Hello,

We mould parts and build small drives for appliance brands, and now want a complete product to sell under retailers' own labels: a robot vacuum cleaner that also mops. It is for flats with hard floors and short-pile rugs. We plan 100,000 a year on our own lines. The price is at the cheap end of the market, so cost matters a great deal.

It must pass under furniture with 90 mm of room and through a gap of 360 mm, brushes included. Empty, it may weigh 3.2 kg. It should travel at 0.2 m/s or more, cross 15 mm door sills, clean right up to skirting boards and never drive down a stair. We need 3,000 Pa of suction with the inlet shut, at least 250 ml of room for dust and 200 ml for water. It has to vacuum and mop in one pass. Owners must be able to empty it and clear hair from it without tools.

It takes the pack that we already buy: 14.4 V, 2,600 mAh, 70 x 37.4 x 37 mm. Rated power is 35 W, and a charge should last 1.2 hours. It also has to work with our dock, which gives 19 V and 0.6 A through two spring contacts. They stand 62 mm apart and meet the robot's underside 41 mm behind its foremost point. Charging may take 8 hours. Household appliance safety rules (IEC 60335-2-2) apply, and plastic that encloses the pack must be rated V-0.

We have moulding, rubber pressing, stamping, turning, spring winding, die cutting, welding and board assembly, with our own toolroom. Suppliers nearby do castings, extrusions, sheet metal, sintered parts, motors and bearings.

Please send us a design that we can tool.

Regards

# The design

**What the numbers ask for**

The loads are small, but the room is tight. At about 2.84 kg empty, the robot weighs 28 N, and water and dust add some 3 N. The hard cases are a jammed brush, a wheel that climbs a sill, and a full tank behind the axle. At 100,000 a year nearly every piece can have its own mould, so screws and assembly time matter more than tool count.

**Stacking 78 mm over a 66 mm wheel**

The wheel sets the height. Its top is at 66 mm. Above it come 2 mm of air, a 2 mm cover, 0.3 mm of play, a 2.7 mm deck and a 3 mm top plate, which makes 76 mm. The rim stands 2 mm higher.

| Choice | Taken | Alternative | Why it loses |
|---|---|---|---|
| Wheel | 66 mm | 78 mm | The same stack reaches 90 mm, with nothing left under the furniture, and needs 18 % more torque |
| Finding its way | gyroscope, wheel encoders, infrared | laser turret | Some 15 to 20 mm on the roof gives 93 to 98 mm |
| Dust and water | one rear drawer | dust box from above, tank behind | A second latch and set of seals, and a hatch in the deck near the electronics |
| Roller | floating head | fixed in the chassis | It could not rise on a rug or follow a dip |

The body is 320 mm round. The axle is only 3 mm behind its centre, so the robot turns almost on the spot. The battery lies ahead of the axle, the drawer behind it, and the blower and roller between them.

**Driving and keeping contact**

At 80 rpm the wheel gives π x 0.066 x 80/60 = 0.28 m/s. A 4,800 rpm motor needs 60:1, from 10:40, 12:48 and 12:45 teeth. Its 6 mN m would give 0.36 N m without losses; we count on 0.27 N m, or 8 N at each tyre. A sill of 15 mm asks 12 x 33 x 0.84 = 330 N mm of a wheel that carries 12 N. The momentary limit is 1.0 N m.

A rigid axle would lift a wheel as soon as the underside rests on a sill. Each gear case is therefore an arm that swings 23° about a pin 69 mm ahead of the axle, so the wheel drops 69 x sin 23° = 27 mm. We want 7 N at the raised tyre, so the spring must pull 7 x 69/33.5 = 14.4 N on its horn. At full drop the horn trips a switch that stops the drives.

At the 1.0 N m limit the last gear pushes with 1,000/18 = 56 N. It sits 11 mm inboard of two 5 x 11 x 5 bearings whose middles are 9 mm apart, so the inner one carries 56 x 20/9 = 124 N. That is under half of its static rating of roughly 280 N.

**Getting dirt off the floor**

The roller turns at 7,800/6.46 = 1,200 rpm. Its motor's 8.5 mN m becomes 55 mN m before losses, against the 45 mN m that we allow. Blades and bristles reach 0.8 mm below a hard floor. The head pivots 40 mm ahead of the roller and swings from -2.5° to 6°, so it sinks 1.7 mm and rises 4.2 mm. A silicone bellows keeps the air path shut over that float.

Two side brushes run at 4,900/30.7 = 160 rpm. Their bristles pass 13 mm outside the body's widest point.

The impeller is 52 mm across. At 24,000 rpm its tip moves at 65 m/s, and 1.2 x 65² = 5.1 kPa. A pressure coefficient of 0.6 gives about 3 kPa. Air goes through the dust room, filter, duct and blower, then through a foam muffler to the right-hand vents.

**Water beside electronics**

The pump sits in a shut pocket of the drawer, so only two spring contacts cross to the chassis and no hose does. The suction hose runs over the drawer's welded seam. Channels in the mop holder fork twice, which makes the four outlets equally far from the feed. The pump's non-drip valve holds the water back when the robot stands.

**Materials and processes**

| Pieces | Material | Process | What it asks of the shape |
|---|---|---|---|
| Chassis, bottom cover | PC-ABS V0 | moulding | battery bay open downward |
| Top shell, bumper | PC-ABS | moulding | slides for vents and window |
| Arm cases, lids | PC-ABS | moulding | straight pull along the gear pins |
| Top plate, wheel and roller covers, ducts, head, mop holder | ABS | moulding | draft, snaps reached through windows |
| Container, its cover, dust lid | PC | moulding | cover ultrasonically welded on a stepped seam |
| Gears | acetal, PA6 | moulding | unlike plastics in mesh |
| Motor pinions | brass | turning, hobbing | pressed on the shaft |
| Side cases, pivot caps, latch, caster fork | acetal | moulding | bearing and sliding faces moulded in |
| Tyres, side brushes | TPE, TPU | overmoulding | bead or tuft roots as a key |
| Roller core, blades | ABS, EPDM | extrusion | one constant section, T-slots |
| Bellows, scraper, fill plug | silicone | pressing | stretched or pushed into place |
| Foam, flap, cloth | foam, EPDM, microfibre | die cutting | flat |
| Axles, caster shaft | free-cutting steel | turning, grinding | knurled ends |
| Springs | spring steel; stainless beside the water | coiling | loops or closed ends |

Motors, blower, pump, bearings, pins, switches and screws are bought.

**Wires that move**

The main board lies across the front half, with most sockets along its edges. The wheel leads hang in a bow that allows for the arm's whole drop. Leads to the keys and the power switch have loops, so the shell can be lifted before they are unplugged. The battery line has 8.5 A connectors and a 5 A slow fuse.

**Building and servicing it**

Side drives, head, arms and caster are built aside and fitted to the chassis, most of them from above. Blower, sensor board and main board follow, then the drawer, shell, bumper and top plate. Battery, bottom cover, roller and side brushes go in from below. The owner pulls out the drawer, opens the roller cover by two finger catches, and pulls off the side brushes and the mop. The pack is behind a cover with six screws, which comes off after the side brushes.

**Check against the brief**

| Target | Verdict |
|---|---|
| Under 90 mm | met: 78 mm |
| Through 360 mm | met: 320 mm body, 346 mm over turning bristles |
| 3.2 kg empty | met by the mass budget: 2.84 kg; to be weighed |
| 0.2 m/s | met: 0.28 m/s at rated motor speed |
| 15 mm sill | to be tested |
| Skirting boards | met for sweeping: bristles reach 13 mm outside the body; missed for mopping: the cloth ends some 26 mm from the wall. No cloth that stays under a round body behind the wheels can reach it, so we ask you: is sweeping enough along the edges? |
| Stairs | missed in reverse: no sensor looks down behind the wheels. A drop sensor must be added behind each wheel, so that the robot can't back off a landing. Its place has to be worked out, as only 9.5 mm of the underside are free between wheel well and cloth, and the sensor must not take the cloth for floor; this may cost the cloth its front corners, and so leave more than 26 mm unmopped along the wall. Its leads also need a way past the wheel cover. Forward, to be tested: the front sensor is 24 mm ahead of the trailing caster's contact, which leaves 0.09 s; just after reversing, before the caster has swung round, it is 14 mm and 0.05 s. The model that follows still lacks the rear sensors and the caster's snaps, which the row on tools calls for; both hold up its release for tooling |
| 3,000 Pa | to be tested: the 3 kPa take the blower's full 20 W, which the 31 W limit leaves it only while all else draws 11 W or less |
| 250 ml dust | met: 149 x 61.6 x 32 mm, less 27 ml for the filter, is about 265 ml |
| 200 ml water | met: 65 cm² x 45 mm, less wells and draft, is over 250 ml |
| Vacuum and mop in one pass | met on hard floors: the cloth follows 33 mm behind the roller's axis; open on rugs, which the cloth would wet, as it can't lift: may the owner take the mop off for them? |
| No tools | met for drawer, roller, brushes and mop; missed for the caster, which a clip holds from inside; its shaft must snap into the chassis and its roller into the fork, so that both pull out by hand, and their hold on sills has to be tested |
| Pack | met: the bay is 71.4 x 38.8 mm at its mouth, and with draft still 70.6 x 38.0 mm at its top |
| 35 W | met by a limit in the controller: every drive at its rating would take 3.1 A x 14.4 V = 45 W, so the main board measures the battery's current and voltage, and the controller slows the blower whenever the whole robot would draw more than 31 W. All else takes 1.7 A x 14.4 V = 24.5 W at its rating, which then leaves the blower 6.5 W of its 20 W; the suction that this leaves on rugs has to be tested |
| 1.2 h | to be tested: 35 W would empty the pack in 37.4 Wh/35 W = 1.07 h, which is why the controller's limit is set at 31 W: 37.4 Wh/31 W = 1.2 h; as this counts on all of the pack's 37.4 Wh, the run has to be timed |
| Dock | met in place: contacts at 62 mm and 41 mm; met in power: charging takes 16.8 V x 0.43 A = 7.2 W of 11.4 W; open in height: the contacts lie 11.1 mm above the floor, so please tell us how high your springs reach |
| 8 h charge | 2.6 Ah/0.43 A = 6 h plus the taper; to be tested |
| V-0 round the pack | met: chassis and bottom cover are moulded in V-0, and the battery connector, which fills an opening in the niche behind the bay, is ordered in V-0 |
| IEC 60335-2-2 | to be tested |
| Low cost | not costed; parts, moulds and assembly have to be priced before release |

The sill is the most doubtful target. The bumper passes over it, but the edge then meets a flank that rises at about 61°, and the wheels have to push the nose up. At the edge a tyre then needs a friction of tan 57° = 1.5, unless its tread blocks hook on. Both steps have to be worked out before release; if they fail, the chassis needs a flatter flank and the tyre deeper blocks. On a level floor the empty robot already rests on the arms' upper stops, so the suspension follows dips but does not cushion bumps. A full tank takes about 0.3 N m off the caster, while the battery gives back 0.17 N m. Steering with a full tank needs an early test. The load left on the caster has to be worked out first; if it is too small, the tank can give up 50 ml.

design.py (build123d, millimetres) builds the pieces and their assembly, and ends with product, the parts list, where each made piece names the folder of its shop programs. Its other words: bodies: what moves as one, the first standing still; joins: how the copies of a body hold; joints: a tree, each at 0 in the pose drawn; stops: copies that meet at the end of a range; couples: gears, screws, belts and cables; followers: pushed along until they touch; rolls: how it runs on the floor; springs: their two ends; cables: drawn only; order: each copy with the way it comes from, and how far; show: about six seconds of the product at work; along: threaded on before the wire is fixed; bends: pressed aside as the other moves; limbs: a latch, tab or flap that bends as part of its piece; yearly: how many are made in a year; spec: the ratings, loads, sizes and flows of such a product; drives: what moves each axis. Part 1 of 4:

FILE: design.py
"""Slim robot vacuum and mop. +y is the bumper's side, +x the switch's side, the floor is z = 0."""

from functools import cache
from math import acos, atan2, cos, degrees, dist, pi, radians, sin, sqrt, tan

from build123d import *


# Moulding
DRAFT, RIB_DRAFT = 1, 0.6
WALL, CASE_WALL = 2, 1.8
PLAY = 0.3  # between mouldings that pass each other
BIG, SMALL = 2.9, 2.2  # thread-forming screws
PILOT = {BIG: 2.3, SMALL: 1.74}
CLEAR = {BIG: 3.2, SMALL: 2.5}
BOSS = {BIG: 6.6, SMALL: 5.2}
TIGHT, PIN_FIT = 0.06, 0.99  # press fits in mouldings: the interference, and for thin pins the seat's share of their diameter
SQUEEZE = 0.3  # of rubber in its seat, on each side
VESTIGE = 0.5  # room for what is left of a gate

# Skin, shared by bumper and top shell: (radius, height)
HEIGHT, BODY_R = 78, 160
SKIN_WALL = 2.8
SKIRT, WAIST, SHOULDER, BEVEL = (158.7, 24), (158.2, 61), (157.4, 67), (156, 73)
RIM_OUT, RIM_IN, GUTTER_R = 151.8, 149.5, 148
GAP, GAP_AT, GAP_SLANT = 7.2, (150, 2.5), 28  # between bumper and shell
PLATE_R, PLATE_Z, PLATE_TOP = 143, 73, 76
SEAM_W, SEAM_DEEP = 0.7, 0.5
PLATE_PEGS = [(x, y) for x in (-70, 70) for y in (-60, 80)]
PLATE_PEG_D, PLATE_PEG_PLAY, PLATE_PEG_FLOAT = 4, 0.2, 0.8  # the float, each way, takes up the two mouldings' shrinkage
ROOF_Z, ROOF_R = 70.3, 137  # underside of the shell's deck, and its edge under the bumper
APRON_R, APRON_Z, SPRUE_AT, SPRUE_HOLE = 145.5, 60.5, (0, -62), 8
KEY_W, KEY_Y, KEY_SLANT, KEY_SPLIT = 15.5, 64.8, 9.6, 103.7
KEY_Z, KEY_ARM_Z, KEY_ROOT, KEY_FOOT = 74.2, 71.7, -12, -15.5
KEYS = {"home": 88, "power": 119}  # y of the two key switches
KEY_X, KEY_BOARD_Z, KEY_BOARD_T, KEY_HIGH, KEY_TRAVEL, KEY_GAP = 8, 65.3, 1.2, 4.3, 0.25, 0.3
KEY_STOPS = {"home": (10, 100.5), "power": (10, 107)}
KEY_BOARD, KEY_SCREWS = (-3, 31, 76, 128), [(24, 82), (24, 122)]

# Vents and switch
VENT_H, VENT_PITCH = 1.5, 4.2
LONG_VENTS, SHORT_VENTS = [30.5 + VENT_PITCH * k for k in range(5)], [53 + VENT_PITCH * k for k in range(4)]
VENT_FRONT, VENT_MID, VENT_REAR = -6.1, -15.6, -34.3  # bearings from +x
PANEL_AT, PANEL_Z, PANEL_L, PANEL_H, PANEL_BACK = -25.8, 59.3, 48, 13.6, 149.5
SWITCH_U, SWITCH_WELL, SWITCH_BODY, SWITCH_THROW = 11.4, (22, 11), (15, 7), 3

# Bumper
BUMP, SWAY, BUMPER_LOW, RETAINER_T = 4, 2, 21, 2.4  # it gives straight back, or back and to one side
BUMPER_PLAY = 0.7  # under the top plate and under the chassis flange
WINDOW_Z, WINDOW_Y, WINDOW_CORNER, WINDOW_LAP, REBATE = (38, 60), 14, 8, 2.5, 1.7
WINDOW_GATE_W = 20  # the rebate is relieved under the window's gate
STRIP_Z, STRIP_FROM = (21.5, 31), 5.3
MULLIONS, MULLION_W = (58, 90, 122), 7
BUMPER_BOSS_R, END_BOSS_AT = 153.7, 5.2
GUIDE_PEG, GUIDE_D = (148.5, 25), 2.6
LEVER_AT, LEVER_Z, LEVER_T, NOSE_AT, NOSE_D, LEVER_STOP = (44, 133), 35.5, 2.5, 62, 6, (55, 139.4)
BEAM_AT, BEAM_SCREW, BEAM_Z = (13, 131), (24, 131), 25
LEVER_HOOK, LEVER_ANCHOR, HOOK_D, LEVER_SPRING_Z = (32, 131), (32, 110), 2.6, 32

# Chassis
FLOOR_Z, DECK_Z, FLANGE_Z, FLANGE_TOP = 11.5, 14.5, 26, 28
FLOOR_R, TUB_R, FLANGE_R, TUB_WALL = 138.5, 146.5, 155.4, 3.4
POST_TOP, POST_D, POST_BORE = 52, 10.6, 7
SHELL_POSTS = [(s * x, y) for x, y in ((56, 68), (139.4, -22), (111, -82)) for s in (1, -1)]
BATTERY_Y, BATTERY, BAY, BAY_TOP = 83, (70, 37.4, 37), (71.4, 38.8), 53  # four 18650 cells, two by two
NICHE, NICHE_TOP, CONNECTOR_AT, CONNECTOR = (4, 28, 53.8), 40, (21, 57.3), (10, 5, 13)  # behind the bay, for the battery's lead
CHASSIS_SPRUE, CHASSIS_SPRUE_D = (0, 32), 6
BOTTOM_Z, BOTTOM_SCREWS = 9, [(s * x, y) for x, y in ((60, 23), (41, 80), (20.5, 107.5)) for s in (1, -1)]
CONTACT_AT, CONTACT_W, CONTACT_T, CONTACT_TAB, CONTACT_FOLD = (31, 119), 14, 0.4, 6, 3
CLIFF_R, CLIFF_AT, CLIFF_Z, FRONT_CLIFF_Y, FRONT_CLIFF_Z = 130.5, 22.5, 11.7, 139.5, 19.5  # a stair sensor ahead of each wheel, and one ahead of the caster
CLIFF_BODY, CLIFF_H, CLIFF_EAR, LENS_D, LENS_AT, LENS_TILT, SEPTUM = (15.4, 6.6), 8.5, 10.9, 3, (4.4, 7.3), 12, 1.8
CARRIER_R, CARRIER_SPAN, CARRIER_Z, CARRIER_SCREW_R = (128, 147), (35.5, 144.5), 41, (141.5, 132.8, 141.5)
EYES = [90 + s * a for a in (8, 24, 40, 51) for s in (1, -1)]
EYE_SPAN, BEACONS = 5.6, (86.3, 93.7)
SENSOR_BOARD_Z, SENSOR_BOARD_T, SENSOR_SOCKET = 45.2, 1.2, 104
MAIN_Z, MAIN_T, MAIN_X, MAIN_Y = 56, 1.6, 68, (62, 122)
KEY_SOCKET = (-13, 103.5)
PLUGS = {  # the main board's sockets: mouth, and the bearing along which it looks
    "battery": ((21.5, MAIN_Y[0]), 270), "power switch": ((33.5, MAIN_Y[0]), 270), "blower": ((-21, MAIN_Y[0]), 270), "roller and pump": ((-33.5, MAIN_Y[0]), 270),
    "dock": ((10, MAIN_Y[1]), 90), "front sensor": ((-6, MAIN_Y[1]), 90), "sensor board": ((-27, MAIN_Y[1]), 90), "right sensors": ((46, MAIN_Y[1]), 90), "left sensors": ((-46, MAIN_Y[1]), 90),
    "right wheel": ((MAIN_X, 87), 0), "left wheel": ((-MAIN_X, 87), 180), "right brush": ((MAIN_X, 101), 0), "left brush": ((-MAIN_X, 101), 180),
}
SOCKET_PEG, SOCKET_PEG_D = (PLUGS["battery"][0][0], MAIN_Y[0] + 4.85), 3  # of the Micro-Fit 3.0 battery socket
MAIN_SCREWS = [(x, y) for y in (67, 111) for x in (-44, 44)]  # all beside the battery, none over it
CASTER_Y, TRAIL, CASTER_D, CASTER_W, FORK_D, CASTER_SEAT, CASTER_TOP = 120.5, 5, 18, 13, 30, 27, 36

# Gears: 20 degree involute; pinions are shifted out and their wheels in by as much
SHIFT, BACKLASH = 0.35, 0.12
PINION_TEETH, PINION_M, PINION_L, KNURL_D = 10, 0.5, 5, 2.02
MOTOR_SHAFT, MOTOR_PCD, MOTOR_PILOT = 2, 17, 6.4
GEAR_PIN, LAYER_Z = 2, 3
WEB_GATE = (4, 0)  # in a cluster gear's dish, clear of the hub's thrust face
CAN_D, CAN_L, FLAT_CAN_D, FLAT_CAN_L = 24.4, 30.8, 32, 19.5
ENCODER_POLES = 12
HALLS = (0, 180 - 180 / ENCODER_POLES)  # half a pole out of step, so that the two signals tell the sense of rotation

# Wheel arms, drawn with the axle on z, x forward and y up
WHEEL_D, WHEEL_W, RIM_D, TRACK, AXLE_Y = 66, 18, 56, 238, -3
AXLE_Z, ARM_X, ARM_L, DROP = WHEEL_D / 2, 91.5, 69, 23
WHEEL_STAGES = [(0.8, 45, 12), (0.6, 48, 12), (PINION_M, 40, PINION_TEETH)]  # module, wheel, pinion: 60 to 1
ARM_MOTOR, ARM_DEEP, ARM_R = (49, 3), 14, 20.8
ARM_EARS = [(-22.7, 0), (28, 20.6), (55.4, -12.4)]
AXLE_D, AXLE_L, BEARING_D, BEARING_W, BEARINGS_Z = 5, 33, 11, 5, (14, 23)
AXLE_END_D, AXLE_END_L, JOURNAL_D = 4.6, 8, 4.98  # the knurl's crests rise to 4.85 and pass through the bearings; the plated journal slides in
PIVOT_D, HORN_L, HORN_W, SPRING_X, SPRING_D, SPRING_POST_Y, SPRING_PEG_D = 4, 33.5, 7, 99.5, 7, -12, 5.2
WELL_X, WELL_Y, COVER_ROOF, HUMP_TOP = (91, 110, 130), (-38, -31, 36, 71.7), 59.5, 70
COVER_SCREWS = [(83.5, 67), (117.5, 67), (119, -45.5)]
TREADS, TREAD_DEEP = 20, 1.8

# Side drives, drawn about the brush's axis with x toward the motor
BRUSH_AT, BRUSH_R, BRUSH_ARM_R, BRUSH_ARMS, BRUSH_POSE = (92, 91), 81, 45, 2, (36, 149)
BRUSH_Z, BRUSH_ARM_T, BRUSH_ARM_W, TUFT_D, BRUSH_HUB_D, POST_W = 5, 3.6, 4.8, 3, 22, 5
BRUSH_TOP, BRUSH_KNEE, DROOP = 11.6, 24, 9  # the arms slope down from the knee, and would set the free tips 3.7 below the floor
SIDE_STAGES = [(0.5, 48, 10), (PINION_M, 64, PINION_TEETH)]  # 30.7 to 1
SIDE_Z, SIDE_TOP, SIDE_BUSH, SIDE_SHAFT, SIDE_EARS = 15, 29.5, (12.2, 20), 8, [(22, -21.5), (22, 21.5)]

# Roller head
ROLLER_Y, ROLLER_Z, ROLLER_X, ROLLER_POSE, CORE_D, CORE_BORE = -14, 18, (-69.5, 70.5), 26, 20, 11
SWEEP = 0.8  # blades and bristles reach so far below the floor
BLADE_T, BLADE_FOOT = 1.5, (7.8, 9.3, 3.2)  # the foot's radii and width
ROW_TUFTS, TUFT_PITCH, TUFT_HOLE, V_MIDDLE, V_LEAD = 20, 6.5, (2.5, 2.8), 122, 64
HEAD_X, HEAD_RIM, TROUGH_R, GUARD_T = (-70.3, 77.5), 6, 19.5, 2.5
HEAD_PIVOT, HEAD_ARM_X, STUB_D, CAP_SCREW_Y, CAP_T = (26, 20), 33, 5, 39, 3.4
FLOAT = (-2.5, 6)  # the roller sinks 1.7 below its place on a hard floor, and rises 4.2
HEAD_STAGES = [(0.8, 28, 26), (PINION_M, 60, PINION_TEETH)]  # 6.5 to 1
HEAD_RISE, HEAD_DEEP, HEAD_EARS = 40, 13.5, [(8, -18), (8, 18), (55, 0)]
THROAT_W, THROAT_Z, SPIGOT_Y, SPIGOT_T = 100, (24, 34), -37.5, 1.5
PORT, PORT_Y, BELLOWS_T = (5.4, 6.4, 8.8), (-44.6, -43.6), 0.5  # the chassis port's opening, rim and seat, measured out from the throat; y of rim and seat
LUG_X, LUG_W, LUG_L, LUG_Z = 60, 4, 1.9, 8  # the roller cover hangs on two lugs in front,
CATCH_X, CATCH_T, CATCH_GAP, CATCH_Y, CATCH_Z, CATCH_TOP = 58, 1.8, 3.2, (-40.4, -36), (8.5, 11), 20  # and has two finger catches behind
HOOK_W, HOOK_T, BARB, BARB_SLOPE = 6, 1.2, 0.6, 40
END_CAP_W, END_CAP_X, SCRAPER_Y = 14, (71, 82), -31.5
HEAD_OPENING, RAMP_W, RAMP_TIP = 16, 100, (14.2, 10.8)

# Blower and ducts
FAN_AT, FAN_R, FAN_Z, FAN_EYE = (0, 26), 32, (44, 58.5), 26
FAN_SCREWS, FAN_SEAT, EYELET_L = [(-30, 50), (30, 50), (47, 23)], 42, 6
DUCT_W, DUCT_R, DUCT_Y, DUCT_Z, DUCT_RAMP = 64, 22, -43.3, (49, 60.2), (-22, -9)
OUTLET_W, OUTLET_Z = 52, (53, 60)
SNOUT_X, SNOUT_Y = 44, (-6, 13)
EXHAUST_X, EXHAUST_Y, EXHAUST_Z, EXHAUST_WALL, EXIT_Y, MUFFLER_T = (42.4, 88.6), (-41.9, 16.8), 44.4, 1.6, -18.6, 6
BULKHEAD_Y = -0.4  # shuts the room behind the right-hand vents

# Container
BIN_X, BIN_FRONT, BIN_WING, BIN_R, WING_CORNER = 98, -46, -100, 158.6, 3
BIN_Z, BIN_SEAM, BIN_TOP, BIN_HEEL_R, RAIL_X = 14.7, 49, 64, 153.5, 91
NOTCH_AT, NOTCH_W, NOTCH_H, NOTCH_DEEP = -49, 2.6, 5, 1  # in the top edge of each wing
DUST_X, DUST_REAR, DIVIDER, LID_X, LID_HINGE, LID_WALL = 74.5, -110, 3.2, 75.7, -49, 3
FILTER_X, FILTER_REAR, FILTER_Z = 48, -89, (42, 52)
LATCH_W, LATCH_Y, LATCH_Z, LATCH_TRAVEL, THUMB_W, THUMB_Z, LATCH_SPRING_Y = 35, (-154.4, -141), 40, 3.5, 30, (45, 60), -146.5
LEAD_IN, LATCH_PLAY, TOOTH_Y = 2, 0.1, -153.65
LEAF_X, LEAF_Y, LEAF_Z, LEAF_BARB_W, NAIL_X = (-20, 11), (-115, -113), 56, 8, 8  # the dust lid's catch
FILL_AT, FILL_D, FILL_TAB, PUMP_X, POGO_X = (62, -127), 10, 11, -86.7, -85
PUMP_Z, NIPPLE_X, HOSE_D, HOSE_HOLE, WELL_AT_Y, FEED_AT = 20, 4, 3, 5, -110, (-85, -57)
HATCH_W, HATCH_Y, HATCH_T, STRAINER_D, STRAINER_L = 17.4, (-116, -54), 3, 4.5, 12
WELD_STEP, DIRECTOR, MELT = 1, (0.6, 0.45), 0.15  # the seam's tongue, the ridge on it, and the gap that the melted ridge fills
MOP_R, MOP_T, MOP_RIM, CLOTH_T = 146, 4, 10.5, 5  # the floor presses the cloth's pile down to MOP_T
MOP_HOOKS = [(s * x, y, way) for x, y, way in ((69, -53, -1), (10, -148.3, 1)) for s in (1, -1)]  # the inner face, and the way that the barb points
MOP_PEGS, MOP_PEG_D = [(-85, -86), (85, -86)], 3.4
LANE_W, LANE_WALL, LANE_Y, LANE_TOP, DRIP_PITCH, DRIP_D = 2, 1.6, -61, 9, 70, 1  # the water's way to the cloth


# Sketches and features that the pieces share

def polar(r, angle, about=(0, 0)):
    return about[0] + r * cos(radians(angle)), about[1] + r * sin(radians(angle))


def bearing_to(a, b):
    return degrees(atan2(b[1] - a[1], b[0] - a[0]))


def rect(x0, x1, y0, y1, r=0):
    with BuildSketch() as sketch:
        with Locations(((x0 + x1) / 2, (y0 + y1) / 2)):
            RectangleRounded(abs(x1 - x0), abs(y1 - y0), r) if r else Rectangle(abs(x1 - x0), abs(y1 - y0))
    return sketch.sketch


def oblong(at, w, h, r=0):
    return rect(at[0] - w / 2, at[0] + w / 2, at[1] - h / 2, at[1] + h / 2, r)


def disc(at, d):
    with BuildSketch() as sketch:
        with Locations(at):
            Circle(d / 2)
    return sketch.sketch


def outline(*points):
    """A closed outline; an item [(x, y)] is the middle of an arc between its neighbours."""
    corners = zip(points, points[1:] + points[:1], points[2:] + points[:2])
    face = Face(Wire([Edge.make_three_point_arc(a, b[0], c) if isinstance(b, list) else Edge.make_line(a, b) for a, b, c in corners if not isinstance(a, list)]))
    return Sketch([face if face.normal_at().Z > 0 else -face])


def sector(r0, r1, a0, a1):
    mid = (a0 + a1) / 2
    return outline(polar(r0, a0), polar(r1, a0), [polar(r1, mid)], polar(r1, a1), polar(r0, a1), [polar(r0, mid)])


def belt(circles, grow=0):
    """The outline of a belt laid anticlockwise round (centre, radius) circles."""
    leaves = [bearing_to(a, b) - degrees(acos((ra - rb) / dist(a, b))) for (a, ra), (b, rb) in zip(circles, circles[1:] + circles[:1])]
    points = []
    for (at, r), start, end in zip(circles, leaves[-1:] + leaves[:-1], leaves):
        points += [polar(r + grow, start, at), [polar(r + grow, start + (end - start) % 360 / 2, at)], polar(r + grow, end, at)]
    return outline(*points)


def both(*shapes):
    """Each shape and its mirror image on the robot's other side."""
    return [s for shape in shapes for s in (shape, shape.mirror(Plane.YZ))]


def prism(sketches, z0, z1, lean=DRAFT, on=Plane.XY):
    """Extrusions from z0 to z1 that narrow toward z1 by the draft angle."""
    base = on.offset(z0)
    way, solids = base.z_dir * (1 if z1 > z0 else -1), []
    for sketch in sketches if isinstance(sketches, list) else [sketches]:
        for face in sketch.faces():
            solid = Solid.extrude(base * face, way * abs(z1 - z0))
            sides = [f for f in solid.faces() if abs(f.normal_at().dot(way)) < 0.01]
            solids.append(solid.draft(sides, Plane(base.origin, z_dir=way), lean) if lean else solid)
    return solids


def pad(*args, **words):
    add(prism(*args, **words))


def pocket(*args, **words):
    add(prism(*args, **words), mode=Mode.SUBTRACT)


def turned(*points, arc=360):
    """A solid of revolution about z from its (radius, z) outline."""
    return Solid.revolve(Plane.XZ * outline(*points).face(), arc, Axis.Z)


def bores(places, d, z0, z1, lead=0.3, on=Plane.XY, lean=0):
    """Cored holes from their mouth at z0, which has a lead-in, to z1."""
    way = 1 if z1 > z0 else -1
    pin = turned((0, z0), (d / 2 + lead, z0), *([(d / 2, z0 + way * lead)] if lead else []), (d / 2 - abs(z1 - z0) * tan(radians(lean)), z1), (0, z1))
    add([on.location * Pos(*at) * pin for at in places], mode=Mode.SUBTRACT)


def pilots(places, screw, z0, z1, lead=0.3, on=Plane.XY):
    bores(places, PILOT[screw], z0, z1, lead, on, RIB_DRAFT)


def seat(at, d, z0, z1, land):
    """A bore that is parallel over its land at z1, and opens with draft toward its mouth at z0."""
    way = 1 if z1 > z0 else -1
    mouth = d / 2 + 0.015 * (abs(z1 - z0) - land)
    add(Pos(*at) * turned((0, z0), (mouth + 0.3, z0), (mouth, z0 + way * 0.3), (d / 2, z1 - way * land), (d / 2, z1), (0, z1)), mode=Mode.SUBTRACT)


def pegs(places, d, z0, z1, lead=0.3):
    way = 1 if z1 > z0 else -1
    add([Pos(*at) * turned((0, z0), (d / 2, z0), (d / 2, z1 - way * lead), (d / 2 - lead, z1), (0, z1)) for at in places])


def bosses(places, screw, z0, z1, on=Plane.XY):
    pad([disc(at, BOSS[screw] + 0.012 * abs(z1 - z0)) for at in places], z0, z1, RIB_DRAFT, on=on)


def hoop(section, w, h, r):
    """A section, drawn in (outward, z), run round a rounded rectangle."""
    x, y, parts = w / 2 - r, h / 2 - r, []
    for k, corner in enumerate([(x, y), (-x, y), (-x, -y), (x, -y)]):
        face = Location(corner, 90 * k) * (Plane.XZ * (Pos(r, 0) * section.face()))
        parts += [Solid.revolve(face, 90, Axis((*corner, 0), (0, 0, 1))), Solid.extrude(face, (*polar(2 * (y, x)[k % 2], 90 * k - 90), 0))]
    return parts


def other_hand(part, about):
    with BuildPart() as mirrored:
        add(part)
        mirror(about=about, mode=Mode.REPLACE)
    return mirrored.part


def teeth(module, count, shift):
    """An involute gear's outline with a tooth on +x."""
    pitch, pressure = module * count / 2, radians(20)
    base, tip, root = pitch * cos(pressure), pitch + module * (1 + shift), pitch - module * (1.25 - shift)
    involute = lambda a: tan(a) - a
    half = lambda r: degrees((pi / 2 + 2 * shift * tan(pressure) - BACKLASH) / count + involute(pressure) - involute(acos(min(base / r, 1))))
    low, points = root if root > base - 0.2 * module else base, []
    for k in range(count):
        at = 360 * k / count
        flank = lambda s: [*([polar(root, at + s * half(low))] if low > root else []), polar(low, at + s * half(low)), [polar((low + tip) / 2, at + s * half((low + tip) / 2))], polar(tip, at + s * half(tip))]
        points += flank(-1) + flank(1)[::-1]
    return outline(*points)


def stage_shift(stage):
    return SHIFT if stage[2] < 17 else 0


def wheel_teeth(stage):
    return teeth(stage[0], stage[1], -stage_shift(stage))


def pinion_teeth(stage):
    return teeth(stage[0], stage[2], stage_shift(stage))


def centres(stage):
    return stage[0] * (stage[1] + stage[2]) / 2


def meshed(stages, shafts, turn=0):
    """Where each shaft of a train stands, from the output to the motor, turned so that its teeth mesh."""
    places = [Location(shafts[0], turn)]
    for (_, wheel, pinion), a, b in zip(stages, shafts, shafts[1:]):
        line = bearing_to(a, b)
        turn = line + 180 - 180 / pinion + (line - turn) * wheel / pinion
        places.append(Location(b, turn))
    return places


def in_line(stages):
    return [(sum(map(centres, stages[:k])), 0) for k in range(len(stages) + 1)]


def motor_holes(at, turn):
    return [polar(MOTOR_PCD / 2, turn + a, at) for a in (0, 180)]


def lip(circles, z0, z1):
    """The lap joint by which a gear case's lid locates inside the wall."""
    pad(belt(circles, -CASE_WALL - 0.1) - belt(circles, -CASE_WALL - 1.1), z0, z1)


ALONG_X = Plane.YZ  # sketches in (y, z)
ALONG_Y = Plane.XZ  # sketches in (x, z); offsets run toward -y
O = (0, 0)


# Wheel arms

PIVOT, PIVOT_Y = (ARM_L, 0), AXLE_Y + ARM_L
HORN_TIP = (ARM_L, HORN_L)
ARM_SECOND = (centres(WHEEL_STAGES[0]), 0)
ARM_SPAN = dist(ARM_SECOND, ARM_MOTOR)
ARM_KINK = degrees(acos((centres(WHEEL_STAGES[1]) ** 2 + ARM_SPAN ** 2 - centres(WHEEL_STAGES[2]) ** 2) / (2 * centres(WHEEL_STAGES[1]) * ARM_SPAN)))
ARM_FIRST = polar(centres(WHEEL_STAGES[1]), bearing_to(ARM_SECOND, ARM_MOTOR) - ARM_KINK, ARM_SECOND)
ARM_SHAFTS = [O, ARM_SECOND, ARM_FIRST, ARM_MOTOR]
ARM_CIRCLES = [(O, ARM_R), (ARM_FIRST, 14.2), (ARM_MOTOR, 14.4)]
ARM_MOTOR_TURN = bearing_to(ARM_MOTOR, ARM_FIRST) + 90
WHEEL_MID = TRACK / 2 - ARM_X
HUB_Z = BEARINGS_Z[1] + BEARING_W
FIRST_GEAR_Z, SECOND_GEAR_Z, FIRST_GEAR_DISH = (LAYER_Z, 6.5, 13), (LAYER_Z, 8.5, 13), 1.5


@cache
def make_right_arm_case():
    with BuildPart() as case:
        pad(belt(ARM_CIRCLES, 0.15), 0, ARM_DEEP, RIB_DRAFT)
        bosses(ARM_EARS, SMALL, 0, ARM_DEEP)
        pad(rect(ARM_MOTOR[0] + 10, ARM_L, -3, 9), 0, 3)
        pad(belt([(PIVOT, HORN_W / 2), (HORN_TIP, HORN_W / 2)]), 0, 4.2)  # spring horn, a channel
        pad(rect(ARM_MOTOR[0] + 12, ARM_L, -1.2, 1.2), 1, ARM_DEEP - 1, RIB_DRAFT)
        pad([rect(ARM_L + s * 1.6, ARM_L + s * (HORN_W / 2 - 0.2), 0, HORN_L - 12) for s in (1, -1)], 1, 9, RIB_DRAFT)
        pad(disc(PIVOT, 9), 0, WELL_X[1] - ARM_X - 0.15, RIB_DRAFT)
        pad(disc(PIVOT, 7), 0, WELL_X[0] - ARM_X + 0.15, 0)
        pad(disc(HORN_TIP, SPRING_PEG_D), 1, 12)
        pocket(belt(ARM_CIRCLES, -CASE_WALL), ARM_DEEP, WALL, RIB_DRAFT)
        pad([disc(O, 9) - disc(O, 6), *(disc(at, 5) for at in (ARM_FIRST, ARM_SECOND))], 1, LAYER_Z - 0.2)
        bores([ARM_FIRST, ARM_SECOND], GEAR_PIN * PIN_FIT, LAYER_Z - 0.2, 1, 0.2)
        bores([ARM_MOTOR], MOTOR_PILOT + 0.2, 0, WALL)
        bores(motor_holes(ARM_MOTOR, ARM_MOTOR_TURN), 2.8, 0, WALL, 0)
        pilots(ARM_EARS, SMALL, ARM_DEEP, 3)
        for face in WELL_X[0] - ARM_X + 0.15, WELL_X[1] - ARM_X - 0.15:
            seat(PIVOT, PIVOT_D * PIN_FIT, face, 9, 4)
    return case.part


@cache
def make_right_arm_lid():
    with BuildPart() as lid:
        pad([belt(ARM_CIRCLES), *(disc(at, BOSS[SMALL]) for at in ARM_EARS)], ARM_DEEP, ARM_DEEP + WALL)
        pad(disc(O, BEARING_D + 4.4), ARM_DEEP + 1, HUB_Z)
        lip(ARM_CIRCLES, ARM_DEEP, ARM_DEEP - 0.8)
        pad([disc(at, 5) for at in (ARM_FIRST, ARM_SECOND)], ARM_DEEP, ARM_DEEP - 0.8)
        bores([ARM_FIRST, ARM_SECOND], GEAR_PIN + 0.05, ARM_DEEP - 0.8, ARM_DEEP + 1.1, 0.2)
        seat(O, BEARING_D - TIGHT, ARM_DEEP, BEARINGS_Z[0] + BEARING_W, 2.2)  # seats of two 685 bearings
        seat(O, BEARING_D - TIGHT, HUB_Z, BEARINGS_Z[1], 2.2)
        bores([O], BEARING_D - 1.6, ARM_DEEP, HUB_Z, 0, lean=DRAFT)
        bores(ARM_EARS, CLEAR[SMALL], ARM_DEEP, ARM_DEEP + WALL, 0)
    return lid.part


def make_left_arm_case():
    return other_hand(make_right_arm_case(), Plane.XZ)


def make_left_arm_lid():
    return other_hand(make_right_arm_lid(), Plane.XZ)


def cluster(wheel_stage, pinion_stage, wheel_z, pinion_z, dish):
    """A wheel and the next pinion in one moulding, which turns on a steel pin; the wheel's free face is dished."""
    with BuildPart() as gear:
        pad(wheel_teeth(wheel_stage), *wheel_z, 0)
        pad(pinion_teeth(pinion_stage), *pinion_z, 0)
        free, inner = wheel_z if wheel_z[1] == pinion_z[0] else wheel_z[::-1]
        pocket(disc(O, wheel_stage[0] * (wheel_stage[1] - 7.5)) - disc(O, 5.5), free, free + dish * (1 if inner > free else -1), 3)
        bores([O], GEAR_PIN + 0.15, min(*wheel_z, *pinion_z), max(*wheel_z, *pinion_z), 0.2)
    return gear.part


def make_first_wheel_gear():
    return cluster(WHEEL_STAGES[2], WHEEL_STAGES[1], FIRST_GEAR_Z[:2], FIRST_GEAR_Z[1:], FIRST_GEAR_DISH)


def make_second_wheel_gear():
    return cluster(WHEEL_STAGES[1], WHEEL_STAGES[0], SECOND_GEAR_Z[1:], SECOND_GEAR_Z[:2], 2.3)


def make_axle_gear():
    with BuildPart() as gear:
        pad(wheel_teeth(WHEEL_STAGES[0]), LAYER_Z, SECOND_GEAR_Z[1] - 0.5, 0)
        pocket(disc(O, 30), SECOND_GEAR_Z[1] - 0.5, LAYER_Z + 2.2, 3)
        pad(disc(O, 10), LAYER_Z + 1, ARM_DEEP - 1)
        pad(disc(O, 6.8), ARM_DEEP - 1, ARM_DEEP, 0)  # bears on the inner ring only
        bores([O], AXLE_D + 0.05, ARM_DEEP, LAYER_Z + AXLE_END_L, 0.2)
        bores([O], AXLE_END_D - TIGHT, LAYER_Z, LAYER_Z + AXLE_END_L, 0)
    return gear.part


AXLE_CHAMFER = 0.4


def make_axle():
    with BuildPart() as axle:
        Cylinder(AXLE_END_D / 2, AXLE_L, align=(Align.CENTER, Align.CENTER, Align.MIN))
        chamfer(axle.edges().filter_by(GeomType.CIRCLE), AXLE_CHAMFER)
        pad(disc(O, JOURNAL_D), AXLE_END_L, AXLE_L - AXLE_END_L, 0)
    return axle.part


def rim_outside():
    """The wheel rim's outer face, with the bead that keys the tyre."""
    r, z0, z1 = RIM_D / 2, WHEEL_MID - WHEEL_W / 2, WHEEL_MID + WHEEL_W / 2
    return turned((0, z0), (r - 0.15, z0), (r, WHEEL_MID - 1.2), (r + 0.9, WHEEL_MID - 0.9), (r + 1, WHEEL_MID), (r + 0.9, WHEEL_MID + 0.9), (r, WHEEL_MID + 1.2), (r - 0.15, z1), (0, z1))


@cache
def make_wheel():
    face, web = WHEEL_MID + WHEEL_W / 2, WHEEL_MID + 5
    with BuildPart() as wheel:
        add(rim_outside())
        pocket(disc(O, RIM_D - 4.4), WHEEL_MID - WHEEL_W / 2, web)
        pocket(disc(O, RIM_D - 4.4), face, web + WALL)
        pad([Rot(0, 0, a) * rect(4, RIM_D / 2 - 1.5, -0.8, 0.8) for a in range(0, 360, 45)], web + 1, face - 0.3)  # spokes
        pad(disc(O, 10.5), web + 1, face)
        pad(disc(O, 10.5), web + 1, HUB_Z + 1)
        pad(disc(O, 6.8), HUB_Z + 1, HUB_Z, 0)
        bores([O], AXLE_END_D - TIGHT, HUB_Z, face, 0.2)
    return wheel.part


def make_tyre():
    """Two rows of blocks, half a pitch apart."""
    with BuildPart() as tyre:
        for way in (1, -1):
            tread = disc(O, WHEEL_D) - [Rot(0, 0, 360 / TREADS * (k + (way < 0) / 2)) * rect(WHEEL_D / 2 - TREAD_DEEP, WHEEL_D, -1.6, 1.6) for k in range(TREADS)]
            pad(tread, WHEEL_MID, WHEEL_MID + way * WHEEL_W / 2, RIB_DRAFT)
        add(rim_outside(), mode=Mode.SUBTRACT)
    return tyre.part


def make_pinion():
    with BuildPart() as pinion:
        pad(teeth(PINION_M, PINION_TEETH, SHIFT), 0, PINION_L, 0)
        bores([O], MOTOR_SHAFT, PINION_L, 0, 0)
    return pinion.part


def well_outline(grow=0):
    (x0, x1, x2), (y0, y1, y2, y3) = WELL_X, WELL_Y
    return rect(x0 - grow, x1 + grow, y1 - grow, y3 + grow) + rect(x1 - WALL - grow, x2 + grow, y0 - grow, y2 + grow)


ARCH_Y, ARCH_R = AXLE_Y + ARM_MOTOR[0], CAN_D / 2 + 1.8


def motor_arch():
    """Where the wheel motor passes the cover's inner wall."""
    y, z, r = ARCH_Y, AXLE_Z + ARM_MOTOR[1], ARCH_R
    return prism(outline((y - r - 0.1, AXLE_Z - 1), (y + r + 0.1, AXLE_Z - 1), (y + r, z), [(y, z + r - 0.5)], (y - r, z)), WELL_X[0] - WALL - 1, WELL_X[0] + 0.6, 0, ALONG_X)


def pivot_seats():
    return prism(disc((PIVOT_Y, AXLE_Z), PIVOT_D + 0.2), WELL_X[0] - WALL - 0.5, WELL_X[1] + WALL + 0.5, 0, ALONG_X)


def horn_rear(z):
    """y of the horn's rear edge at height z when the wheel has dropped."""
    return PIVOT_Y - (z - AXLE_Z) * tan(radians(DROP)) - HORN_W / 2 / cos(radians(DROP))


DROP_SWITCH, DROP_PRESS = (3.4, 6, 7), 0.8
DROP_PIN_Z = COVER_ROOF + 2.6
DROP_SWITCH_AT = (ARM_X + 1.5, horn_rear(DROP_PIN_Z + 0.7) - 1 - DROP_SWITCH[1] / 2)


@cache
def make_right_wheel_cover():
    (x0, x1, x2), (y0, y1, y2, y3) = WELL_X, WELL_Y

    def hump(grow):
        box = prism(rect(x1 - WALL - grow, x2 + grow, y0 - grow, y2 + grow), AXLE_Z, HUMP_TOP - WALL + grow, RIB_DRAFT)[0]
        return box.fillet(26 + grow, box.edges().filter_by(Axis.X).group_by(Axis.Z)[-1])

    with BuildPart() as cover:
        add(hump(WALL))
        pad(rect(x0 - WALL, x1 + WALL, y1 - WALL, y3 + WALL), AXLE_Z, COVER_ROOF, RIB_DRAFT)
        pad([oblong(at, 12.4, 12.4, 4) for at in COVER_SCREWS], AXLE_Z, AXLE_Z + 2.5)
        pad(disc((SPRING_X, SPRING_POST_Y), SPRING_PEG_D), COVER_ROOF - 1, HUMP_TOP)
        pad(oblong((SPRING_X, SPRING_POST_Y + 7), WALL, 14), COVER_ROOF - 1, AXLE_Z + HORN_L - SPRING_D / 2 - 0.4)  # braces the spring's post
        pad(oblong(DROP_SWITCH_AT, DROP_SWITCH[0] + 2.6, DROP_SWITCH[1] + 2.6), COVER_ROOF - 1, COVER_ROOF + 1.5, 0)
        add(hump(0), mode=Mode.SUBTRACT)
        pocket(rect(x0, x1, y1, y3), AXLE_Z, COVER_ROOF - WALL, RIB_DRAFT)
        pad(oblong((ARM_X + 3, AXLE_Y), 8, 2.4), COVER_ROOF - 1, AXLE_Z + ARM_R + 0.15)  # the arm's upper stop
        pocket(rect(x0 + 0.27, ARM_X + 13, horn_rear(COVER_ROOF), PIVOT_Y + HORN_W / 2 + 1), COVER_ROOF - WALL, COVER_ROOF + 2, 0)  # the slot's rear end stops the drop
        pocket(oblong(DROP_SWITCH_AT, DROP_SWITCH[0] - TIGHT, DROP_SWITCH[1] - TIGHT), COVER_ROOF + 2, COVER_ROOF - 0.8, 0)
        add(motor_arch() + pivot_seats(), mode=Mode.SUBTRACT)
        bores(COVER_SCREWS, CLEAR[BIG], AXLE_Z, AXLE_Z + 2.5, 0)
    return cover.part


def make_left_wheel_cover():
    return other_hand(make_right_wheel_cover(), Plane.YZ)


def coil(d, wire, length):
    with BuildPart() as spring:
        pad(disc(O, d) - disc(O, d - 2 * wire), 0, length, 0)
    return spring.part


ARM_SPRING_Y = (SPRING_POST_Y + SPRING_PEG_D / 2 - 0.1, PIVOT_Y - SPRING_PEG_D / 2 + 0.1)
ARM_SPRING_WIRE = 0.8


def make_suspension_spring():
    return coil(SPRING_D, ARM_SPRING_WIRE, ARM_SPRING_Y[1] - ARM_SPRING_Y[0])


# Side drives and brushes

SIDE_SHAFTS = in_line(SIDE_STAGES)
SIDE_CIRCLES = [(O, 14.8), (SIDE_SHAFTS[1], 19.4), (SIDE_SHAFTS[2], 14.4), (SIDE_SHAFTS[1], 19.4)]
SIDE_GEAR_Z, SIDE_GEAR_DISH = (19.5, 24.2, 27), 1.2
CLICK_Z = (5.4, 7)  # the groove in the post
BRUSH_GEAR_TOP, BRUSH_GEAR_WEB = SIDE_GEAR_Z[1] - 0.4, SIDE_BUSH[1] + WALL


def make_side_case():
    with BuildPart() as case:
        pad(belt(SIDE_CIRCLES), SIDE_TOP, SIDE_Z, 0.8)
        pad([oblong(at, 8, 8, 3) for at in SIDE_EARS], SIDE_TOP, SIDE_TOP - 2.5)
        pocket(belt(SIDE_CIRCLES, -CASE_WALL), SIDE_TOP, SIDE_Z + CASE_WALL, 0.8)
        pad(disc(O, SIDE_SHAFT + 4), SIDE_Z + 1, SIDE_BUSH[1])
        pad(disc(O, SIDE_SHAFT + 4), SIDE_Z + 1, SIDE_BUSH[0])
        pad(disc(SIDE_SHAFTS[1], 5), SIDE_Z + 1, SIDE_GEAR_Z[0] - 0.2)
        for face in SIDE_BUSH:
            seat(O, SIDE_SHAFT + 0.16, face, sum(SIDE_BUSH) / 2, 1.4)
        bores([SIDE_SHAFTS[1]], GEAR_PIN * PIN_FIT, SIDE_GEAR_Z[0] - 0.2, SIDE_Z + 1.4, 0.2)
        bores(SIDE_EARS, CLEAR[BIG], SIDE_TOP, SIDE_TOP - 2.5, 0)
    return case.part


def make_side_lid():
    with BuildPart() as lid:
        pad([belt(SIDE_CIRCLES), *(oblong(at, 8, 8, 3) for at in SIDE_EARS)], SIDE_TOP, SIDE_TOP + WALL)
        lip(SIDE_CIRCLES, SIDE_TOP, SIDE_TOP - 1.2)
        pad(disc(SIDE_SHAFTS[1], 5), SIDE_TOP, SIDE_GEAR_Z[2] + 0.2)
        pad(disc((-5, 0), 3.6), SIDE_TOP, BRUSH_GEAR_WEB + 0.15)  # backs the brush gear while a brush is clicked on
        bores([SIDE_SHAFTS[1]], GEAR_PIN + 0.05, SIDE_GEAR_Z[2] + 0.2, SIDE_TOP + 1, 0.2)
        bores([SIDE_SHAFTS[2]], MOTOR_PILOT + 0.2, SIDE_TOP + WALL, SIDE_TOP)
        bores(motor_holes(SIDE_SHAFTS[2], 90), 2.8, SIDE_TOP, SIDE_TOP + WALL, 0)
        bores(SIDE_EARS, CLEAR[BIG], SIDE_TOP, SIDE_TOP + WALL, 0)
    return lid.part


def make_side_cluster_gear():
    return cluster(SIDE_STAGES[1], SIDE_STAGES[0], SIDE_GEAR_Z[1:], SIDE_GEAR_Z[:2], SIDE_GEAR_DISH)


def click_grooves():
    return both(*prism(rect(POST_W / 2 - BARB, POST_W, -POST_W, POST_W), *CLICK_Z, 0))


def make_brush_gear():
    """Gear, journal and square post in one."""
    top, neck = BRUSH_GEAR_TOP, BRUSH_TOP + PLAY
    with BuildPart() as gear:
        pad(wheel_teeth(SIDE_STAGES[0]), SIDE_BUSH[1], top, 0)
        pad(disc(O, SIDE_SHAFT), SIDE_BUSH[1], neck, 0)
        pad(oblong(O, POST_W, POST_W), neck, CLICK_Z[0] - 1.4, 0)
        chamfer(gear.faces().sort_by(Axis.Z)[0].edges(), 0.8)
        pocket(disc(O, 20), top, BRUSH_GEAR_WEB, 3)
        pocket(disc(O, 4), top, neck + 1.5)
        pocket(disc(O, 2), neck + 2, CLICK_Z[1] + 1, 0)
        add(click_grooves(), mode=Mode.SUBTRACT)
    return gear.part


TUFT_Z, TUFT_ROOT = BRUSH_Z + BRUSH_ARM_T / 2, 8


def arm_z(r):
    """Height of a brush arm's middle beyond its knee."""
    return TUFT_Z - (r - BRUSH_KNEE) * tan(radians(DROOP))


def down_arm(section, r0, r1):
    """A section run down the slope of an arm."""
    return Solid.extrude(ALONG_X.offset(r0) * (Pos(0, arm_z(r0)) * section.face()), (r1 - r0, 0, arm_z(r1) - arm_z(r0)))


def each_arm(*shapes):
    return [Rot(0, 0, 360 / BRUSH_ARMS * k) * shape for k in range(BRUSH_ARMS) for shape in shapes]


def tuft_root():
    return down_arm(disc(O, 2), BRUSH_ARM_R - TUFT_ROOT, BRUSH_ARM_R)


def make_side_brush():
    """Hub with two soft arms; two tongues inside click into the post's grooves."""
    top, r, h, w, t = BRUSH_TOP, BRUSH_HUB_D / 2, POST_W / 2, BRUSH_ARM_W / 2, BRUSH_ARM_T / 2
    arm = outline((w, 0), (w - 0.1, t), (0.1 - w, t), (-w, 0), (0.1 - w, -t), (w - 0.1, -t))
    with BuildPart() as brush:
        add(turned((0, top), (r - 1, top), (r, TUFT_Z), (r - 0.6, BRUSH_Z - 1), (r - 2.4, BRUSH_Z - 1), (r - 2.6, top - WALL), (0, top - WALL)))
        add(each_arm(*prism(Pos(0, TUFT_Z) * arm, r - 1.6, BRUSH_KNEE, 0, ALONG_X), down_arm(arm, BRUSH_KNEE, BRUSH_ARM_R)))
        pad([rect(-h - 1.3, h + 1.3, s * h, s * (h + 1.6)) for s in (1, -1)], top - 1, CLICK_Z[1], 0)  # driving cheeks
        pad(both(rect(h, h + 1.3, -h + 1, h - 1)), top - 1, CLICK_Z[0] + 0.1, 0)
        pocket(oblong(O, POST_W + 0.1, POST_W + 0.1), top, BRUSH_Z, 0)
        pad(both(outline((h + 0.5, CLICK_Z[0] + 0.1), (h - 0.4, CLICK_Z[0] + 0.1), (h - 0.4, CLICK_Z[0] + 0.7), (h + 0.05, CLICK_Z[1] - 0.1), (h + 0.5, CLICK_Z[1] - 0.1))), -h + 1, h - 1, 0, ALONG_Y)
        add(each_arm(tuft_root()), mode=Mode.SUBTRACT)
    return brush.part


def make_tuft():
    """A straight bundle of bristles as the floor bends it up: its last third lies on the floor."""
    start, slope = Vector(BRUSH_ARM_R, 0, arm_z(BRUSH_ARM_R)), Vector(1, 0, -tan(radians(DROOP)))
    touch, tip = (Vector(r, 0, TUFT_D / 2 + 0.01) for r in (BRUSH_R - 12, BRUSH_R))
    with BuildPart() as tuft:
        add(tuft_root())
        with BuildLine() as path:
            bend = Bezier(start, start + slope * (touch.X - start.X) / 2, touch)
            TangentArc(touch, tip, tangent=bend % 1)
        with BuildSketch(ALONG_X.offset(BRUSH_ARM_R)):
            with Locations((0, start.Z)):
                Circle(TUFT_D / 2)
        sweep(path=path.line)
    return tuft.part


# Roller head

HEAD_SHAFTS = in_line(HEAD_STAGES)
HEAD_CIRCLES = [(O, 14.6), (HEAD_SHAFTS[1], 18.4), (HEAD_SHAFTS[2], 14.4), (HEAD_SHAFTS[1], 18.4)]
HEAD_GEARS = Plane((HEAD_X[0], ROLLER_Y, ROLLER_Z), (0, *polar(1, HEAD_RISE)), (-1, 0, 0))
ROLLER_AXIS = Plane((0, ROLLER_Y, ROLLER_Z), (0, 0, 1), (1, 0, 0))
DRIVE_HUB_D, DRIVE_BUSH_D, BUSH_FLANGE, PEG_W, HEAD_GEAR_Z, HEAD_GEAR_DISH = 10, 11, 0.5, 5, (LAYER_Z, 6.5, 12.5), 1.5
TROUGH_Y = (ROLLER_Y - TROUGH_R - WALL, ROLLER_Y + TROUGH_R + WALL)


def trough(grow, x0, x1):
    """The roller's tunnel, with draft on its sides and ends."""
    r, low = TROUGH_R + grow, HEAD_RIM
    section = outline((ROLLER_Y - r - 0.25, low), (ROLLER_Y + r + 0.25, low), (ROLLER_Y + r, ROLLER_Z + 0.4), [(ROLLER_Y, ROLLER_Z + r)], (ROLLER_Y - r, ROLLER_Z + 0.4))
    return prism(section, x0 - 1, x1 + 1, 0, ALONG_X)[0] & prism(rect(x0, x1, -60, 40), low, 50, RIB_DRAFT)[0]


def throat_outline(grow=0):
    return rect(-THROAT_W / 2 - grow, THROAT_W / 2 + grow, THROAT_Z[0] - grow, THROAT_Z[1] + grow, 2 + grow)


def over_deck(y, angle):
    """The point of the head's arm at y that meets the deck when the head has swung by this angle."""
    return y, HEAD_PIVOT[1] - (HEAD_PIVOT[1] - DECK_Z) / cos(radians(angle)) + (y - HEAD_PIVOT[0]) * tan(radians(angle))


ARM_UNDERSIDE = [over_deck(TROUGH_Y[1] - 1.5, FLOAT[0]), over_deck(HEAD_OPENING + 3, FLOAT[0]), over_deck(HEAD_PIVOT[0] + 8, FLOAT[1])]  # heel and toe are the float's stops
CATCH_FACE = CATCH_X + 2 * CATCH_T + CATCH_GAP


def case_back(z0):
    """All that lies beyond the gear case's back, which leans for draft."""
    return prism(rect(-200, HEAD_X[0] + 0.7, -60, 60), 0, 70, RIB_DRAFT)[0] & prism(rect(-200, 0, -60, 60), z0, 70, 0)[0]


def motor_seat(length):
    return prism(disc(HEAD_SHAFTS[2], CAN_D + 0.6), 0, -length, 0, HEAD_GEARS)

@cache
def make_head():
    y, z = HEAD_PIVOT
    with BuildPart() as head:
        add(trough(WALL, HEAD_X[0] - WALL, HEAD_X[1] + WALL))
        pad(throat_outline(SPIGOT_T + 0.2), -ROLLER_Y + 4, -SPIGOT_Y, RIB_DRAFT, ALONG_Y)  # spigot for the bellows
        arm = outline(*ARM_UNDERSIDE, (ARM_UNDERSIDE[-1][0] - 0.1, z), (y, z + 4), (ROLLER_Y + 12, z + 12))
        add(both(prism(arm, HEAD_ARM_X - 1, HEAD_ARM_X + 4, 0, ALONG_X)[0] & prism(rect(HEAD_ARM_X, HEAD_ARM_X + 3.2, -20, 50), DECK_Z, 40, RIB_DRAFT)[0]))
        add(both(*prism(disc(HEAD_PIVOT, STUB_D), HEAD_ARM_X + 1, HEAD_ARM_X + 10, 0, ALONG_X)))
        pad(both(oblong((LUG_X, TROUGH_Y[1]), LUG_W, 2 * LUG_L)), HEAD_RIM, LUG_Z)
        pad(both(rect(CATCH_FACE + 0.1, CATCH_FACE + 4.1, *CATCH_Z)), -TROUGH_Y[0] - 1, -CATCH_Y[0] - 0.2, RIB_DRAFT, ALONG_Y)  # ledges for the cover's catches
        back = belt(HEAD_CIRCLES, 0.15) + [disc(at, BOSS[SMALL] + 0.012 * HEAD_DEEP) for at in HEAD_EARS]
        add(prism(back, 0, -1, 0, HEAD_GEARS)[0] & case_back(HEAD_RIM))
        add([trough(0, *HEAD_X), *motor_seat(1)], mode=Mode.SUBTRACT)
        pad(belt(HEAD_CIRCLES, 0.15), 0, HEAD_DEEP, RIB_DRAFT, HEAD_GEARS)
        bosses(HEAD_EARS, SMALL, 0, HEAD_DEEP, HEAD_GEARS)
        pocket(belt(HEAD_CIRCLES, -CASE_WALL), HEAD_DEEP, WALL, RIB_DRAFT, HEAD_GEARS)
        pad(disc(HEAD_SHAFTS[1], 5), 1, LAYER_Z - 0.2, on=HEAD_GEARS)
        bores([HEAD_SHAFTS[1]], GEAR_PIN * PIN_FIT, LAYER_Z - 0.2, 0.8, 0.2, HEAD_GEARS)
        bores([O], DRIVE_BUSH_D - TIGHT, WALL, -1, 0.2, HEAD_GEARS)
        bores([HEAD_SHAFTS[2]], MOTOR_PILOT + 0.2, WALL, -1, 0, HEAD_GEARS)
        bores(motor_holes(HEAD_SHAFTS[2], 90), 2.8, WALL, -1, 0, HEAD_GEARS)
        pilots(HEAD_EARS, SMALL, HEAD_DEEP, 2, on=HEAD_GEARS)
        pocket(throat_outline(), -SPIGOT_Y, -ROLLER_Y + 6, RIB_DRAFT, ALONG_Y)
        add(cap_slot(), mode=Mode.SUBTRACT)
    return head.part


def cap_slot():
    return prism(oblong((HEAD_X[1] + 1, ROLLER_Y), 6, END_CAP_W + 0.6), HEAD_RIM, ROLLER_Z + END_CAP_W / 2, RIB_DRAFT)


def make_head_lid():
    with BuildPart() as lid:
        pad([belt(HEAD_CIRCLES), *(disc(at, BOSS[SMALL]) for at in HEAD_EARS)], HEAD_DEEP, HEAD_DEEP + WALL)
        lip(HEAD_CIRCLES, HEAD_DEEP, HEAD_DEEP - 0.8)
        pad([disc(HEAD_SHAFTS[1], 5), disc(O, 8)], HEAD_DEEP, HEAD_DEEP - 0.8)
        bores([HEAD_SHAFTS[1]], GEAR_PIN + 0.05, HEAD_DEEP - 0.8, HEAD_DEEP + 1.3, 0.2)
        bores([O], 4.2, HEAD_DEEP - 0.8, HEAD_DEEP + WALL)
        bores(HEAD_EARS, CLEAR[SMALL], HEAD_DEEP, HEAD_DEEP + WALL, 0)
    return lid.part


def make_head_cluster_gear():
    with BuildPart() as gear:
        add(cluster(HEAD_STAGES[1], HEAD_STAGES[0], HEAD_GEAR_Z[:2], HEAD_GEAR_Z[1:], HEAD_GEAR_DISH))
        pocket(disc(O, 15) - disc(O, 5.5), HEAD_GEAR_Z[2], HEAD_GEAR_Z[1] + 0.3, 3)
    return gear.part


def make_roller_gear():
    z0, z1 = HEAD_GEAR_Z[1] + 0.5, HEAD_GEAR_Z[2]
    with BuildPart() as gear:
        pad(wheel_teeth(HEAD_STAGES[0]), z0, z1, 0)
        pocket(disc(O, 16.5), z1, z0 + 2.2, 3)
        pad(disc(O, 6), z0 + 1, z1)
        pegs([O], 4, z1 - 0.5, HEAD_DEEP + WALL)
        pad(disc(O, DRIVE_HUB_D + 1.4), z0, WALL + BUSH_FLANGE + 0.2)  # keeps the bush in its seat
        pegs([O], DRIVE_HUB_D - 0.15, WALL + 1, 0)
        pocket(oblong(O, PEG_W + 0.3, PEG_W + 0.3), 0, 7, 0)  # the roller's square socket
        pocket(disc(O, 2.2), 7, z1)
        pocket(oblong(O, PEG_W + 1.1, PEG_W + 1.1), 0, 0.4, 45)
    return gear.part


def make_pivot_cap():
    """Drawn about the head's pivot."""
    reach = CAP_SCREW_Y - HEAD_PIVOT[0]
    with BuildPart() as cap:
        pad(rect(-3.2, 3.2, -6.5, reach + 3.6, 1), 0, CAP_T)
        pad(disc(O, STUB_D + 4) & rect(-6, 6, 0.5, 6), -3.1, 3.1, 0, ALONG_X)
        pocket(disc(O, STUB_D + 0.25), -4, 4, 0, ALONG_X)
        bores([(0, reach)], CLEAR[BIG], 0, CAP_T, 0)
    return cap.part


CORE_X = (ROLLER_X[0] + WALL, ROLLER_X[1] - WALL)
CORE_MID, FLANGE_D, TIP_R = sum(CORE_X) / 2, 23, ROLLER_Z + SWEEP


def tuft_place(row, k):
    """Two staggered rows, each a V whose ends run ahead and lead dirt to the middle; z points out of the core."""
    along = TUFT_PITCH * (k - (ROW_TUFTS - 1) / 2 + (row - 0.5) / 2)
    angle = 180 * row + V_MIDDLE - V_LEAD * abs(along) / (CORE_X[1] - CORE_MID)
    return Plane((*polar(CORE_D / 2, angle), CORE_MID + along), (0, 0, 1), (*polar(1, angle), 0))


TUFT_PLACES = [tuft_place(row, k) for row in (0, 1) for k in range(ROW_TUFTS)]


def blade_section(play=0):
    r0, r1, w = BLADE_FOOT
    return rect(r0 - play, r1 + play, -w / 2 - play, w / 2 + play) + rect(r0, TIP_R, -BLADE_T / 2 - play, BLADE_T / 2 + play)


def core_section():
    """A tube with a T-slot for a blade on each side."""
    return disc(O, CORE_D) + oblong(O, FLANGE_D - 0.4, 6, 0.6) - disc(O, CORE_BORE) - [Rot(0, 0, a) * blade_section(0.1) for a in (0, 180)]


def make_roller_core():
    d, deep = TUFT_HOLE
    hole = turned((0, 1), (d / 2, 1), (d / 2, -deep), (0, -deep - 0.3 * d))
    with BuildPart() as core:
        pad(core_section(), *CORE_X, 0)
        add([at.location * hole for at in TUFT_PLACES], mode=Mode.SUBTRACT)
    return core.part


def roller_end(z, way):
    """A flange that keeps hair off the bearings and the blades in their slots, with its spigot into the core."""
    pad(disc(O, FLANGE_D), z + way * WALL, z)
    pad(disc(O, CORE_BORE - 0.05), z + way * WALL, z + way * (WALL + 6), RIB_DRAFT)
    pocket(disc(O, CORE_BORE - 2.4), z + way * (WALL + 6), z + way * WALL)


def make_roller_drive_end():
    with BuildPart() as end:
        roller_end(ROLLER_X[0], 1)
        pad(oblong(O, PEG_W + 0.05, PEG_W + 0.05), ROLLER_X[0], ROLLER_X[0] - 4.8, RIB_DRAFT)
        chamfer(end.faces().sort_by(Axis.Z)[0].edges(), 0.6)
        pocket(disc(O, 2.2), ROLLER_X[0] + WALL, ROLLER_X[0] - 3.2)
    return end.part


def make_roller_idle_end():
    with BuildPart() as end:
        roller_end(ROLLER_X[1], -1)
        pad(disc(O, 6.2), ROLLER_X[1] - 1, ROLLER_X[1] - 8)
        pad(disc(O, 4.2), ROLLER_X[1], END_CAP_X[0] + 0.5, 0)
        bores([O], 3 * PIN_FIT, END_CAP_X[0] + 0.5, ROLLER_X[1] - 6, 0.1)
    return end.part


BLADE_X = (CORE_X[0] + 0.2, CORE_X[1] - 0.2)


def make_blade():
    with BuildPart() as blade:
        pad(blade_section(), *BLADE_X, 0)
    return blade.part


def make_roller_tuft():
    """Bristles doubled round a staple, which is driven into the hole; they spread toward their tips."""
    (d, deep), free = TUFT_HOLE, TIP_R - CORE_D / 2
    with BuildPart() as tuft:
        add(turned((0, -deep), (d / 2 + 0.02, -deep), (d / 2 + 0.02, 0), (0.7 * d, free), (0, free)))
    return tuft.part


def make_end_cap():
    z0, z1 = END_CAP_X
    with BuildPart() as cap:
        pad(disc(O, END_CAP_W + 6), z0, z0 + WALL)
        pad(oblong(O, END_CAP_W, END_CAP_W, 4), z0 + 1, z1, RIB_DRAFT)
        pocket(oblong(O, END_CAP_W - 4, END_CAP_W - 4, 2), z1, z0 + 6.5)
        bores([O], 7 - TIGHT, z0, z0 + 3.5)  # seat of a 683 bearing
        bores([O], 5.6, z0 + 3, z0 + 5, 0)
    return cap.part


SCRAPER_L, SCRAPER_T, MOUTH = 132, 1.5, 30
TONGUES, BRIDGE_W, TONGUE_PLAY = 6, 3, 0.4  # the scraper hangs by its tongues in a row of slots
GUARD_Z, CATCH_BEND_Z = HEAD_RIM - GUARD_T, CATCH_TOP - CATCH_T - CATCH_GAP / 2
COVER_PIVOT = (TROUGH_Y[1] + 0.8, LUG_Z + 0.05)  # the edge of the front pockets, about which the cover swings


def lug_pockets():
    return prism(both(rect(LUG_X - LUG_W / 2 - 0.25, LUG_X + LUG_W / 2 + 0.25, TROUGH_Y[1] + 0.2, TROUGH_Y[1] + LUG_L + 0.25)), GUARD_Z, COVER_PIVOT[1], RIB_DRAFT)


def under_catches():
    """The gap between each catch's two legs, and the room under its square barb."""
    x0, x1, z = CATCH_X + CATCH_T, CATCH_FACE - CATCH_T, CATCH_BEND_Z
    gap = outline((x0 - 0.15, GUARD_Z), (x1 + 0.15, GUARD_Z), (x1, z), [((x0 + x1) / 2, z + CATCH_GAP / 2 - 0.05)], (x0, z))
    barb = outline((CATCH_FACE - 0.1, GUARD_Z), (CATCH_FACE + 2, GUARD_Z), (CATCH_FACE + 2, CATCH_Z[1] + 0.05), (CATCH_FACE, CATCH_Z[1] + 0.05))
    return both(*prism([gap, barb], -CATCH_Y[1], -CATCH_Y[0], 0, ALONG_Y))


def slot_bridges(play=0):
    """Beside each of the scraper's slots; they tie the mouth's edge to the cover's rear bar."""
    pitch = (SCRAPER_L + BRIDGE_W) / TONGUES
    return [oblong((pitch * (k - TONGUES / 2), 0), BRIDGE_W + 2 * play, 2 * SCRAPER_T) for k in range(TONGUES + 1)]
